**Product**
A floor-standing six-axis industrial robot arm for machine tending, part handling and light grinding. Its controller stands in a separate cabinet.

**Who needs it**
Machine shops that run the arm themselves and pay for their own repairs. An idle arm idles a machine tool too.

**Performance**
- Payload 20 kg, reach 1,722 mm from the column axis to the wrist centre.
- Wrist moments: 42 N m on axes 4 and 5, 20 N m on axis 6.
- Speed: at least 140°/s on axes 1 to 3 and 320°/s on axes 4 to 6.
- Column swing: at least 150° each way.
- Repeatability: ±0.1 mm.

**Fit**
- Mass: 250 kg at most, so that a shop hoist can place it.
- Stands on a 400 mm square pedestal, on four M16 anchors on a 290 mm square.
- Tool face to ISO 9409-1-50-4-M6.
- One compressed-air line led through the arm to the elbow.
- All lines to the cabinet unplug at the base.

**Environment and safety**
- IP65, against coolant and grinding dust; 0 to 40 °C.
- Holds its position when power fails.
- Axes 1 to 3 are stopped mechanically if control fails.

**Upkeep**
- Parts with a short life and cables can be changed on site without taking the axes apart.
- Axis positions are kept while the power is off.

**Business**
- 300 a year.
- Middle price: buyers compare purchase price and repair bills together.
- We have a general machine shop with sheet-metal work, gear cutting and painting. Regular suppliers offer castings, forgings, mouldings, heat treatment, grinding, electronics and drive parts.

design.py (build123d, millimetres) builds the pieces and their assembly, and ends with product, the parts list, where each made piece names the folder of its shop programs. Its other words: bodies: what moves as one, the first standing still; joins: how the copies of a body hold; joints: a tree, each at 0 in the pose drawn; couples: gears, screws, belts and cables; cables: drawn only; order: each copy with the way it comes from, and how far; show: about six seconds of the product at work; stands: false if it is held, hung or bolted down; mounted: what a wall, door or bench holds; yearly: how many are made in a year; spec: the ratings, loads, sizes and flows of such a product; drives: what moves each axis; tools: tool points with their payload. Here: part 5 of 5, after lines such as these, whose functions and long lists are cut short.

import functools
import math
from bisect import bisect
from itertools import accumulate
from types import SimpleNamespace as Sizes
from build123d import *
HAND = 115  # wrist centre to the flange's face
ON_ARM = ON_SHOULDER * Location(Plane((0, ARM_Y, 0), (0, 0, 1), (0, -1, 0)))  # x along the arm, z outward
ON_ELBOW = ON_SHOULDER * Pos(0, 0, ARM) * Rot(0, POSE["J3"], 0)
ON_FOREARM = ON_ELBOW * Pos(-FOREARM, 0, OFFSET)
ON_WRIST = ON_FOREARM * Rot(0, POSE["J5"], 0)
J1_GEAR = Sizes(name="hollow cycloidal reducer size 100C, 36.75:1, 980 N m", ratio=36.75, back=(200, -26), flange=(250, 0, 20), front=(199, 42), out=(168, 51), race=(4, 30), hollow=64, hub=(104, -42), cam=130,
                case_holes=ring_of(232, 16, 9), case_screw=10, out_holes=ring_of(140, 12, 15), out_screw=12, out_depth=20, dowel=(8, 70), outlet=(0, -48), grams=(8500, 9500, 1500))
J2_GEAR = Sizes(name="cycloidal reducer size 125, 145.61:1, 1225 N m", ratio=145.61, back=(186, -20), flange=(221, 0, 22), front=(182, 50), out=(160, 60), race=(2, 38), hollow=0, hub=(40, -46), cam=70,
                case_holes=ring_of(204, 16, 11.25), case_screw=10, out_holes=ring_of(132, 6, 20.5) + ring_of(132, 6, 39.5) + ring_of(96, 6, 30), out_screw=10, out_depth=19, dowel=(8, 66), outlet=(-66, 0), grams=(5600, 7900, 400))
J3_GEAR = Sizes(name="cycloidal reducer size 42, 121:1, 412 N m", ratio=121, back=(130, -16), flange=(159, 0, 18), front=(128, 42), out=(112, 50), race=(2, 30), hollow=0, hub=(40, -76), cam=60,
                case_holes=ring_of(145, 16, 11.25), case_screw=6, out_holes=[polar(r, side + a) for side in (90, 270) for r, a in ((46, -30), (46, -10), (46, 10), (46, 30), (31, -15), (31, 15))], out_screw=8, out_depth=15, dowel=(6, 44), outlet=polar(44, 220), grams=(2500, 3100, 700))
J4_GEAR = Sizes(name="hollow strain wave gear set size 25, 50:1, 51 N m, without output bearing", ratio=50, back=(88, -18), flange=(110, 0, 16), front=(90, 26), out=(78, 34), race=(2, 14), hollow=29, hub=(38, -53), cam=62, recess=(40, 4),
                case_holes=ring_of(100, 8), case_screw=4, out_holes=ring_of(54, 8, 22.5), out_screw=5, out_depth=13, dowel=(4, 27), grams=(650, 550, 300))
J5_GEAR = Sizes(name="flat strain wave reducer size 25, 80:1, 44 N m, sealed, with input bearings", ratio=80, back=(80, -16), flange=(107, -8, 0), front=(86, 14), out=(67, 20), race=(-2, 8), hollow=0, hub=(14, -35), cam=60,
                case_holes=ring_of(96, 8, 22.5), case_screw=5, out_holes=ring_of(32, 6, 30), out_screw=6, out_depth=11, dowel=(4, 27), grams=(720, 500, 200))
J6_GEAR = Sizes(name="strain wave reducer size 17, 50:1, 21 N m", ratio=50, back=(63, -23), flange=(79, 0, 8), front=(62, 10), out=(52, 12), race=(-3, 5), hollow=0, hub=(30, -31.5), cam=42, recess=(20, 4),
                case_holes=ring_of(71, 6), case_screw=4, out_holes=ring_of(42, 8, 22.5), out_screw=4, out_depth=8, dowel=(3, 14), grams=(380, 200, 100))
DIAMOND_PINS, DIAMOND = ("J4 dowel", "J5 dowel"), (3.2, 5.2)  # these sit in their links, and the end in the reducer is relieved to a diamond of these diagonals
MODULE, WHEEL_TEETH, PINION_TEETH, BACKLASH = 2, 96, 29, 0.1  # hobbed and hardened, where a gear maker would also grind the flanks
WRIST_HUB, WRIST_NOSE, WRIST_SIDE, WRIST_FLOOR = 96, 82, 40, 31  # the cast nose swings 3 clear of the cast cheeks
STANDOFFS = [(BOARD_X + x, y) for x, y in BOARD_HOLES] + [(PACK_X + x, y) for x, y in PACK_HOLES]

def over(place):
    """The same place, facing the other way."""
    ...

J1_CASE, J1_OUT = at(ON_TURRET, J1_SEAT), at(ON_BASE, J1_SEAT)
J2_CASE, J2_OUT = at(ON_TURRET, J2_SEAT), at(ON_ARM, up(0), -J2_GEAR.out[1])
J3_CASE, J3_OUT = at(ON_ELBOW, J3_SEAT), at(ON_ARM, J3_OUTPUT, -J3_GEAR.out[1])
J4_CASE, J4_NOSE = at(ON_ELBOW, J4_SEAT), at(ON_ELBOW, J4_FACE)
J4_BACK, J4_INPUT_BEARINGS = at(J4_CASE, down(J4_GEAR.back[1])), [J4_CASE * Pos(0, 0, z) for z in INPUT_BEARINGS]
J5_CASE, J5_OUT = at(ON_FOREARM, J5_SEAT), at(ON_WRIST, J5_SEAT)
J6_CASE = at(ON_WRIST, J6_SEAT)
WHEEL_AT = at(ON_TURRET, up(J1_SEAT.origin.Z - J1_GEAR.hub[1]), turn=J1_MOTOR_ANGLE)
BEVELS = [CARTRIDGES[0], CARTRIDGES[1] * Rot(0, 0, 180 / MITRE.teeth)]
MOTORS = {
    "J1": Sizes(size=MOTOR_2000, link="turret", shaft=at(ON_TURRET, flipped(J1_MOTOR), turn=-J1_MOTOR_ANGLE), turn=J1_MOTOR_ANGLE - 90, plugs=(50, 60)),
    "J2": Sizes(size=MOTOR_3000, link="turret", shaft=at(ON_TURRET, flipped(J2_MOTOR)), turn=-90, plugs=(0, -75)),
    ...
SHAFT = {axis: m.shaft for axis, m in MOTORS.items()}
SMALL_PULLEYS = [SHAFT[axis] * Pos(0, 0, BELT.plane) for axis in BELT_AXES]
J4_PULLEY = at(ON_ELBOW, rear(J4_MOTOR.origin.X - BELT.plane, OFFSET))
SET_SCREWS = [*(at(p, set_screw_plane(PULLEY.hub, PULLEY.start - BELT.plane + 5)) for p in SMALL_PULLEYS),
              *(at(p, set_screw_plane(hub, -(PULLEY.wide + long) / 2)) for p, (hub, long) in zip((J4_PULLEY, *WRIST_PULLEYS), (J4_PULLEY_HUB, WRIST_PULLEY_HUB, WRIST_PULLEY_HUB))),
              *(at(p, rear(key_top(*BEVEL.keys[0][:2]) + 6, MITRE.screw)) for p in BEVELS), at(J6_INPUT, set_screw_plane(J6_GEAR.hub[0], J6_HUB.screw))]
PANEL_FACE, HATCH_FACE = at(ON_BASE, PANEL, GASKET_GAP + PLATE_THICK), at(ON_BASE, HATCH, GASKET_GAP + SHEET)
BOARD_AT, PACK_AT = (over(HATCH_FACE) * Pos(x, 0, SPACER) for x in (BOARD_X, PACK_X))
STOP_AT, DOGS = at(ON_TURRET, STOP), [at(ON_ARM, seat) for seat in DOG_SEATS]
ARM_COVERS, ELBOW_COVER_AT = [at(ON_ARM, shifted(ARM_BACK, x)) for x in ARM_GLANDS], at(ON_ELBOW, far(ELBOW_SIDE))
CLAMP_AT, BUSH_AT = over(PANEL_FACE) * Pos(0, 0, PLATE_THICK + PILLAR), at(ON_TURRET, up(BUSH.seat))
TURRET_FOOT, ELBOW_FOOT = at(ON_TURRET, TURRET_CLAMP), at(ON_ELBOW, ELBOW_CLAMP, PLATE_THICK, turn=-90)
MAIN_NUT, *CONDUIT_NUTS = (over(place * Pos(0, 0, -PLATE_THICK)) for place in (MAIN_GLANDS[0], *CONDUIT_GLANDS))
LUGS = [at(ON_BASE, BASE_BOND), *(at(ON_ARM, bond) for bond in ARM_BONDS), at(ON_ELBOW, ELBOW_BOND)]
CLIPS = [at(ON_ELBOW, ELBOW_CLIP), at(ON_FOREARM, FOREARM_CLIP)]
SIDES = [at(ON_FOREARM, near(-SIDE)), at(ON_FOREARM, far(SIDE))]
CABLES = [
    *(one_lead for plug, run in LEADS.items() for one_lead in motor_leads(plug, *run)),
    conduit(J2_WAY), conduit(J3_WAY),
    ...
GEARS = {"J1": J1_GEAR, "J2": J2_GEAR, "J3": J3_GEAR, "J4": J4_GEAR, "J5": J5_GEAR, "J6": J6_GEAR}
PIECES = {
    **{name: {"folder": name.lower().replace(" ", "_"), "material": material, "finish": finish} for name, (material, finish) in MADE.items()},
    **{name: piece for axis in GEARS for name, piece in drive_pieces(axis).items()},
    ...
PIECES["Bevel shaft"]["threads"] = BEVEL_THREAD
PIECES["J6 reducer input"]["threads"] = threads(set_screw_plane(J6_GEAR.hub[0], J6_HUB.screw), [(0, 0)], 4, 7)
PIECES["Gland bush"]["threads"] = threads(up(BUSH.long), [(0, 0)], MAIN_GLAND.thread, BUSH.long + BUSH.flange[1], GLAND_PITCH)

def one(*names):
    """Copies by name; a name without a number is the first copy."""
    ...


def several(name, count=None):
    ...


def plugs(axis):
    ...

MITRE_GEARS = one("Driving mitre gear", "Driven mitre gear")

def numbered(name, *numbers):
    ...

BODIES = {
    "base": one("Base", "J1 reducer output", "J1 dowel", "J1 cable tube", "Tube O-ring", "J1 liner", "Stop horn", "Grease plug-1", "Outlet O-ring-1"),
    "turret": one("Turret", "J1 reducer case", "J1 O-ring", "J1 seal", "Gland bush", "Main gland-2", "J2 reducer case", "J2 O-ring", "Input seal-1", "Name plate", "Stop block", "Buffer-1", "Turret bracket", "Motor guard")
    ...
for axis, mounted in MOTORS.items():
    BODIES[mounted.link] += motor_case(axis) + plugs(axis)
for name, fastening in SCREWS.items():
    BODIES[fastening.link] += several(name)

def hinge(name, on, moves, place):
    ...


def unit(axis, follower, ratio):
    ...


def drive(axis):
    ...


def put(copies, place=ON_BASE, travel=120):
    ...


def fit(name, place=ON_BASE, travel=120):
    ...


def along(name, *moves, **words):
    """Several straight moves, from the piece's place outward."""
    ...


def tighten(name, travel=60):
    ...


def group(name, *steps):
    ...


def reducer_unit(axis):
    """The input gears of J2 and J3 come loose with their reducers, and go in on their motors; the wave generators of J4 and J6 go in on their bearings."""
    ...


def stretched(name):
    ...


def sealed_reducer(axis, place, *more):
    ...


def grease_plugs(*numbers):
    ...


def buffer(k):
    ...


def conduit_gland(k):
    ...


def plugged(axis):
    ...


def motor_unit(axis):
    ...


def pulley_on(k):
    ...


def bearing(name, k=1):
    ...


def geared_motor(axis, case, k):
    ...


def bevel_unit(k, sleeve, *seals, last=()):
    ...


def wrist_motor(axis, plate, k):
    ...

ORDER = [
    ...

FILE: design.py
    group("upper arm", {"put": one("Upper arm")}, put(several("Stop dog", 2), DOGS[0]), tighten("Dog screw"), buffer(2), buffer(3), buffer(4), put(numbered("Earth lug", 2, 3), LUGS[1]), tighten("Arm bond screw", 120),
          fit("@arm cover 1", ARM_COVERS[0]), fit("@arm cover 2", ARM_COVERS[1]), tighten("Arm cover screw"), tighten("Arm pad screw"), tighten("Zero mark screw"), *grease_plugs(4, 5)),
    fit("@upper arm", ON_ARM), tighten("J2 output screw", 130),
    sealed_reducer("J3", J3_CASE, fit("Outlet O-ring-3", J3_OUT, 20)),
    group("J4 input", {"put": one("J4 reducer input")}, put(bearing("J4 input bearing", 1), J4_CASE, 20), put(bearing("J4 input bearing", 2), J4_BACK, 50)),
    group("J4 reducer", reducer_unit("J4"), fit("@J4 input", J4_BACK, 50), fit("J4 input cap", J4_BACK, 50), tighten("J4 input cap screw"), fit("J4 pulley", J4_PULLEY, 40), fit("Set screw-4", SET_SCREWS[3], 50)),
    group("J4 bearing", {"put": one("J4 housing")}, fit("J4 seal", over(J4_NOSE), 50), put(bearing("J4 bearing"), over(J4_NOSE), 40), fit("J4 retainer", over(J4_NOSE), 30), tighten("J4 retainer screw")),
    group("J4 motor", {"put": motor_unit("J4")}, *pulley_on(1)),
    group("elbow", {"put": one("Elbow housing")}, fit("Input seal-2", J3_CASE), fit("@J3 reducer", J3_CASE), tighten("J3 case screw"),
          *grease_plugs(6), fit("Earth lug-4", LUGS[3]), tighten("Elbow bond screw"), *geared_motor("J3", J3_CASE, 2), fit("Lead clip-1", CLIPS[0], 160), tighten("Elbow clip screw", 160),
          fit("J4 shim", J4_NOSE), fit("@J4 reducer", J4_NOSE), tighten("J4 case screw"), fit("@J4 bearing", J4_NOSE), tighten("J4 housing screw"),
          fit("Motor bracket", ELBOW_COVER_AT), tighten("Bracket screw"), fit("@J4 motor", over(SHAFT["J4"]), 220), tighten("J4 motor screw", 200), {"put": one("J4 belt"), "in_place": "wound"},
          *(along(plug, (J3_CASE, 8), (ON_ELBOW, 14), (J3_CASE, 60)) for plug in plugs("J4"))),
    fit("@elbow", over(J3_CASE)), tighten("J3 output screw"),
    group("J4 shaft", {"put": one("J4 shaft")}, fit("J4 dowel", over(J4_NOSE), 20), fit("Neck dowel", J4_NOSE, 20)),
    fit("@J4 shaft", J4_NOSE), tighten("J4 output screw"), fit("J4 cable tube", J4_NOSE, 150), fit("Neck", J4_NOSE), tighten("Neck screw", 150),
    fit("End plate", J4_NOSE), tighten("End plate screw"), fit("Forearm dowel", J4_NOSE), fit("Forearm", J4_NOSE), tighten("Forearm screw"), fit("Lead clip-2", CLIPS[1], 160), tighten("Forearm clip screw", 160),
    group("wrist body", {"put": one("Wrist body")}, fit("J5 dowel", SIDES[0], 20), *grease_plugs(7, 8)), fit("@wrist body", J4_NOSE, 160),
    group("J5 reducer", reducer_unit("J5"), stretched("J5 O-ring")), fit("@J5 reducer", SIDES[0]), tighten("J5 case screw"), tighten("J5 output screw", 130),
    bevel_unit(1, "Trunnion", fit("Cross seal", SIDES[1], 40), stretched("Trunnion O-ring")), fit("@bevel unit 1", SIDES[1]), tighten("Trunnion screw"), fit("Wrist seal", SIDES[1]),
    group("wrist bearing", {"put": one("Bearing cap")}, put(bearing("Wrist bearing"), SIDES[0], 30)), fit("@wrist bearing", SIDES[1]), tighten("Bearing cap screw"),
    bevel_unit(2, "Cartridge", last=[fit("J6 reducer input", J6_CASE, 40), fit("Set screw-9", SET_SCREWS[8], 30)]),
    along("@bevel unit 2", (J6_CASE, 4), (J6_CASE, 116), lead=-200, at=list(J6_CASE.position)), tighten("Cartridge screw", 100),
    sealed_reducer("J6", J6_CASE), fit("@J6 reducer", J6_CASE), tighten("J6 case screw"), fit("Tool flange", J6_CASE), tighten("Flange screw"),
    *(step for k in (0, 1) for step in (fit(f"Wrist pulley-{k + 1}", SIDES[k]), fit(f"Set screw-{k + 5}", SET_SCREWS[k + 4], 14))), *wrist_motor("J5", "Motor plate-1", 2), *wrist_motor("J6", "Motor plate-2", 3),
    {"put": one("J5 belt", "J6 belt"), "in_place": "wound"},
    group("clamp plate", {"put": one("Clamp plate")}, fit("Main gland-1", CLAMP_AT, 40), fit("Main gland nut", MAIN_NUT, 20)),
    group("connector plate", {"put": one("Connector plate")}, put(one("Power gasket", "Socket gasket"), PANEL_FACE), put(one("Power connector", "Signal connector", "Air fitting-1"), PANEL_FACE),
          tighten("Connector screw"), tighten("Earth screw"), fit("Earth nut", CLAMP_AT, 30), put(several("Pillar", 2), CLAMP_AT), fit("@clamp plate", CLAMP_AT), tighten("Pillar screw")),
    fit("Connector gasket", PANEL_FACE), fit("@connector plate", PANEL_FACE, 200), tighten("Connector plate screw"),
    group("battery cover", {"put": one("Battery cover")}, put(several("Standoff", len(STANDOFFS)), HATCH_FACE), put(one("Battery board", "Battery pack"), BOARD_AT), tighten("Board screw")),
    fit("Battery gasket", HATCH_FACE), fit("@battery cover", HATCH_FACE), tighten("Battery cover screw"),
    group("elbow cover", {"put": one("Elbow cover")}, put(several("Elbow socket gasket", 2), over(ELBOW_COVER_AT), 40),
          put(one("Elbow power socket", "Elbow socket"), over(ELBOW_COVER_AT), 40), tighten("Elbow socket screw"), put(numbered("Air fitting", 2, 3), ELBOW_COVER_AT)),
    fit("@elbow cover", ELBOW_COVER_AT), tighten("Elbow cover screw"), *plugged("J3"), put(one("Elbow power plug", "Elbow plug"), ELBOW_COVER_AT),
    fit("Elbow bracket", ELBOW_FOOT), tighten("Elbow bracket screw", 200), *conduit_gland(4),
    fit("Lid gasket", J3_CASE), fit("Elbow lid", J3_CASE), tighten("Lid screw"), fit("Index bar", J3_CASE), tighten("Index bar screw"), tighten("Elbow pad screw"), fit("Rear cap", over(J4_NOSE)), tighten("Rear cap screw"),
    fit("Side cover-1", SIDES[0]), tighten("Near cover screw"), fit("Side cover-2", SIDES[1]), tighten("Far cover screw"), fit("Forearm hatch", over(ON_FOREARM)), tighten("Hatch screw"),
]

product = {
    "name": "Six-axis industrial robot arm, 20 kg, 1722 mm",
    "yearly": 300,
    "pieces": PIECES,
    "bodies": BODIES,

    "joins": [
        *([f"Standoff-{k + 1}", "Battery cover-1", "press"] for k in range(len(STANDOFFS))),
        *([f"Pulley flange-{k + 1}", f"Small pulley-{k + 1}", "press"] for k in range(len(SMALL_PULLEYS))),
        *([f"{axis} dowel-1", f"{axis} reducer output-1", "press"] for axis in GEARS if f"{axis} dowel" not in DIAMOND_PINS),
        *([*one(a, b), "press"] for a, b in (("J1 liner", "J1 cable tube"), ("Gland bush", "Turret"), ("J1 seal", "Turret"), ("Input seal-1", "Turret"), ("Input seal-2", "Elbow housing"), ("J4 seal", "J4 housing"),
                                                ("Wrist seal", "Forearm"), ("Cross seal", "Trunnion"), ("J4 dowel", "J4 shaft"), ("J5 dowel", "Wrist body"), ("Neck dowel", "J4 shaft"), ("Forearm dowel", "End plate"))),
        [*one("J1 liner", "J1 cable tube"), "snap"],
    ],
    "joints": [
        hinge("J1", "base", "turret", over(J1_CASE)), hinge("J2", "turret", "arm", over(J2_CASE)), hinge("J3", "arm", "elbow", over(J3_CASE)),
        hinge("J4", "elbow", "forearm", J4_CASE), hinge("J5", "forearm", "wrist", J5_CASE), hinge("J6", "wrist", "flange", J6_CASE),
        hinge("J1 input", "turret", "J1 input", WHEEL_AT), hinge("J4 input", "elbow", "J4 input", J4_CASE), hinge("J5 input", "forearm", "J5 input", over(J5_CASE)),
        hinge("J6 input", "wrist", "J6 input", BEVELS[1] * Pos(0, 0, WRIST_SIDE)), hinge("J6 cross shaft", "wrist", "J6 cross shaft", BEVELS[0] * Pos(0, 0, WRIST_SIDE)),
        *(hinge(f"{axis} rotor", m.link, f"{axis} rotor", m.shaft) for axis, m in MOTORS.items()),
    ],
    "couples": [
        unit("J1", "J1 input", J1_GEAR.ratio), {"follows": "J1 rotor", "drive": "J1 input", "ratio": WHEEL_TEETH / PINION_TEETH, "between": one("J1 pinion", "Centre gear")},
        unit("J2", "J2 rotor", -J2_GEAR.ratio), unit("J3", "J3 rotor", J3_GEAR.ratio),
        unit("J4", "J4 input", -J4_GEAR.ratio), {"follows": "J4 rotor", "drive": "J4 input", "between": one("Small pulley-1", "J4 pulley"), "belt": "J4 belt-1"},
        unit("J5", "J5 input", J5_GEAR.ratio), {"follows": "J5 rotor", "drive": "J5 input", "between": one("Small pulley-2", "Wrist pulley-1"), "belt": "J5 belt-1"},
        unit("J6", "J6 input", -J6_GEAR.ratio), {"follows": "J6 cross shaft", "drive": "J6 input", "ratio": -1, "between": MITRE_GEARS},
        # The J6 motor rides on the forearm, so pitching the wrist also turns J6 by a fiftieth, which the controller makes up for; this couple leaves that out
        {"follows": "J6 rotor", "drive": "J6 cross shaft", "between": one("Small pulley-3", "Wrist pulley-2"), "belt": "J6 belt-1"},
    ],
    "drives": [drive(axis) for axis in GEARS],
    "tools": [{"on": "Tool flange-1", "at": list((ON_WRIST * Pos(-HAND, 0, 0)).position), "payload_kg": 20}],
    # Supply, from the cabinet, which holds the isolator and the fuses, through the two connectors on the base:
    #   drives    200 V three-phase PWM from six servo drives; the stop button opens their contactor and the brake relay
    #   brakes    24 V DC, 3.5 A in all, from the brake relay; they close without power
    #   encoders  5 V DC, 0.15 A each, from each drive; 3.6 V, 0.2 mA from the battery board when the cabinet is off
    #   axis  drive, rated / peak   base contacts  power and brake lead              plug                   encoder lead
    #   J1    2 kW, 11 / 33 A       40 A           4 x 2.5 + 2 x 0.5 mm2, 10 across  M23, 30 A, 60 A peak   3 twisted pairs, 6 across, M12
    #   J2    3 kW, 15 / 38 A       40 A           4 x 2.5 + 2 x 0.5 mm2, 10 across  M23, 30 A, 60 A peak   the same
    #   J3    1.5 kW, 8 / 24 A      40 A           4 x 2.5 + 2 x 0.5 mm2, 10 across  M23, 30 A, 60 A peak   the same
    #   J4    400 W, 2.6 / 7.8 A    10 A           6 x 0.5 mm2, 6 across             M12, 8 A               the same
    #   J5    400 W, 2.6 / 7.8 A    10 A           6 x 0.5 mm2, 6 across             M12, 8 A               the same
    #   J6    200 W, 1.5 / 4.5 A    10 A           6 x 0.5 mm2, 6 across             M12, 8 A               the same
    # The J2 drive is limited to the reducer's peak torque. The nine light phases and twelve brake wires take 21 of the 10 A contacts.
    # One core of each power lead is the earth, which bonds the motor and the link that carries it. The leads of J4 to J6 are in two lengths.
    # Then the two conduits; the air hose to the elbow and on to its outlet; the earth wires of 4 mm2, from the connector to its stud and the base, and on to the upper arm and the elbow;
    # the battery's two leads; and the board's lead to the signal connector, with a loop to lay the cover aside.
    "cables": CABLES,
    "order": ORDER,
    "show": [
        {"move": {"J1": 45, "J2": -66, "J3": -8, "J5": -78}, "seconds": 1.5},
        {"move": {"J2": -84, "J3": -10, "J5": -58, "J6": 90}, "seconds": 0.7},
        {"move": {"J1": -50, "J2": -30, "J3": 15, "J4": 90, "J5": 40, "J6": -180}, "seconds": 1.4},
        {"move": {"J1": -140, "J2": -76, "J3": -14, "J4": 0, "J5": -62, "J6": 180}, "seconds": 1.3},
        {"move": {"J1": 0, "J2": 0, "J3": 0, "J4": 0, "J5": 0, "J6": 0}, "seconds": 1.6},
    ],
    "stands": False,
    "mounted": ["Base-1"],
    "spec": {"grams": 220000, "ip": 65, "mates": [["Tool flange-1", "PCD 50"], ["Base-1", "holes 290"]],
             "loads": [{"on": "Tool flange-1", "newtons": 200, "way": [0, 0, -1]}, *({"joint": axis, "newton_metres": torque} for axis, torque in (("J4", 42), ("J5", 42), ("J6", 20)))]},
}
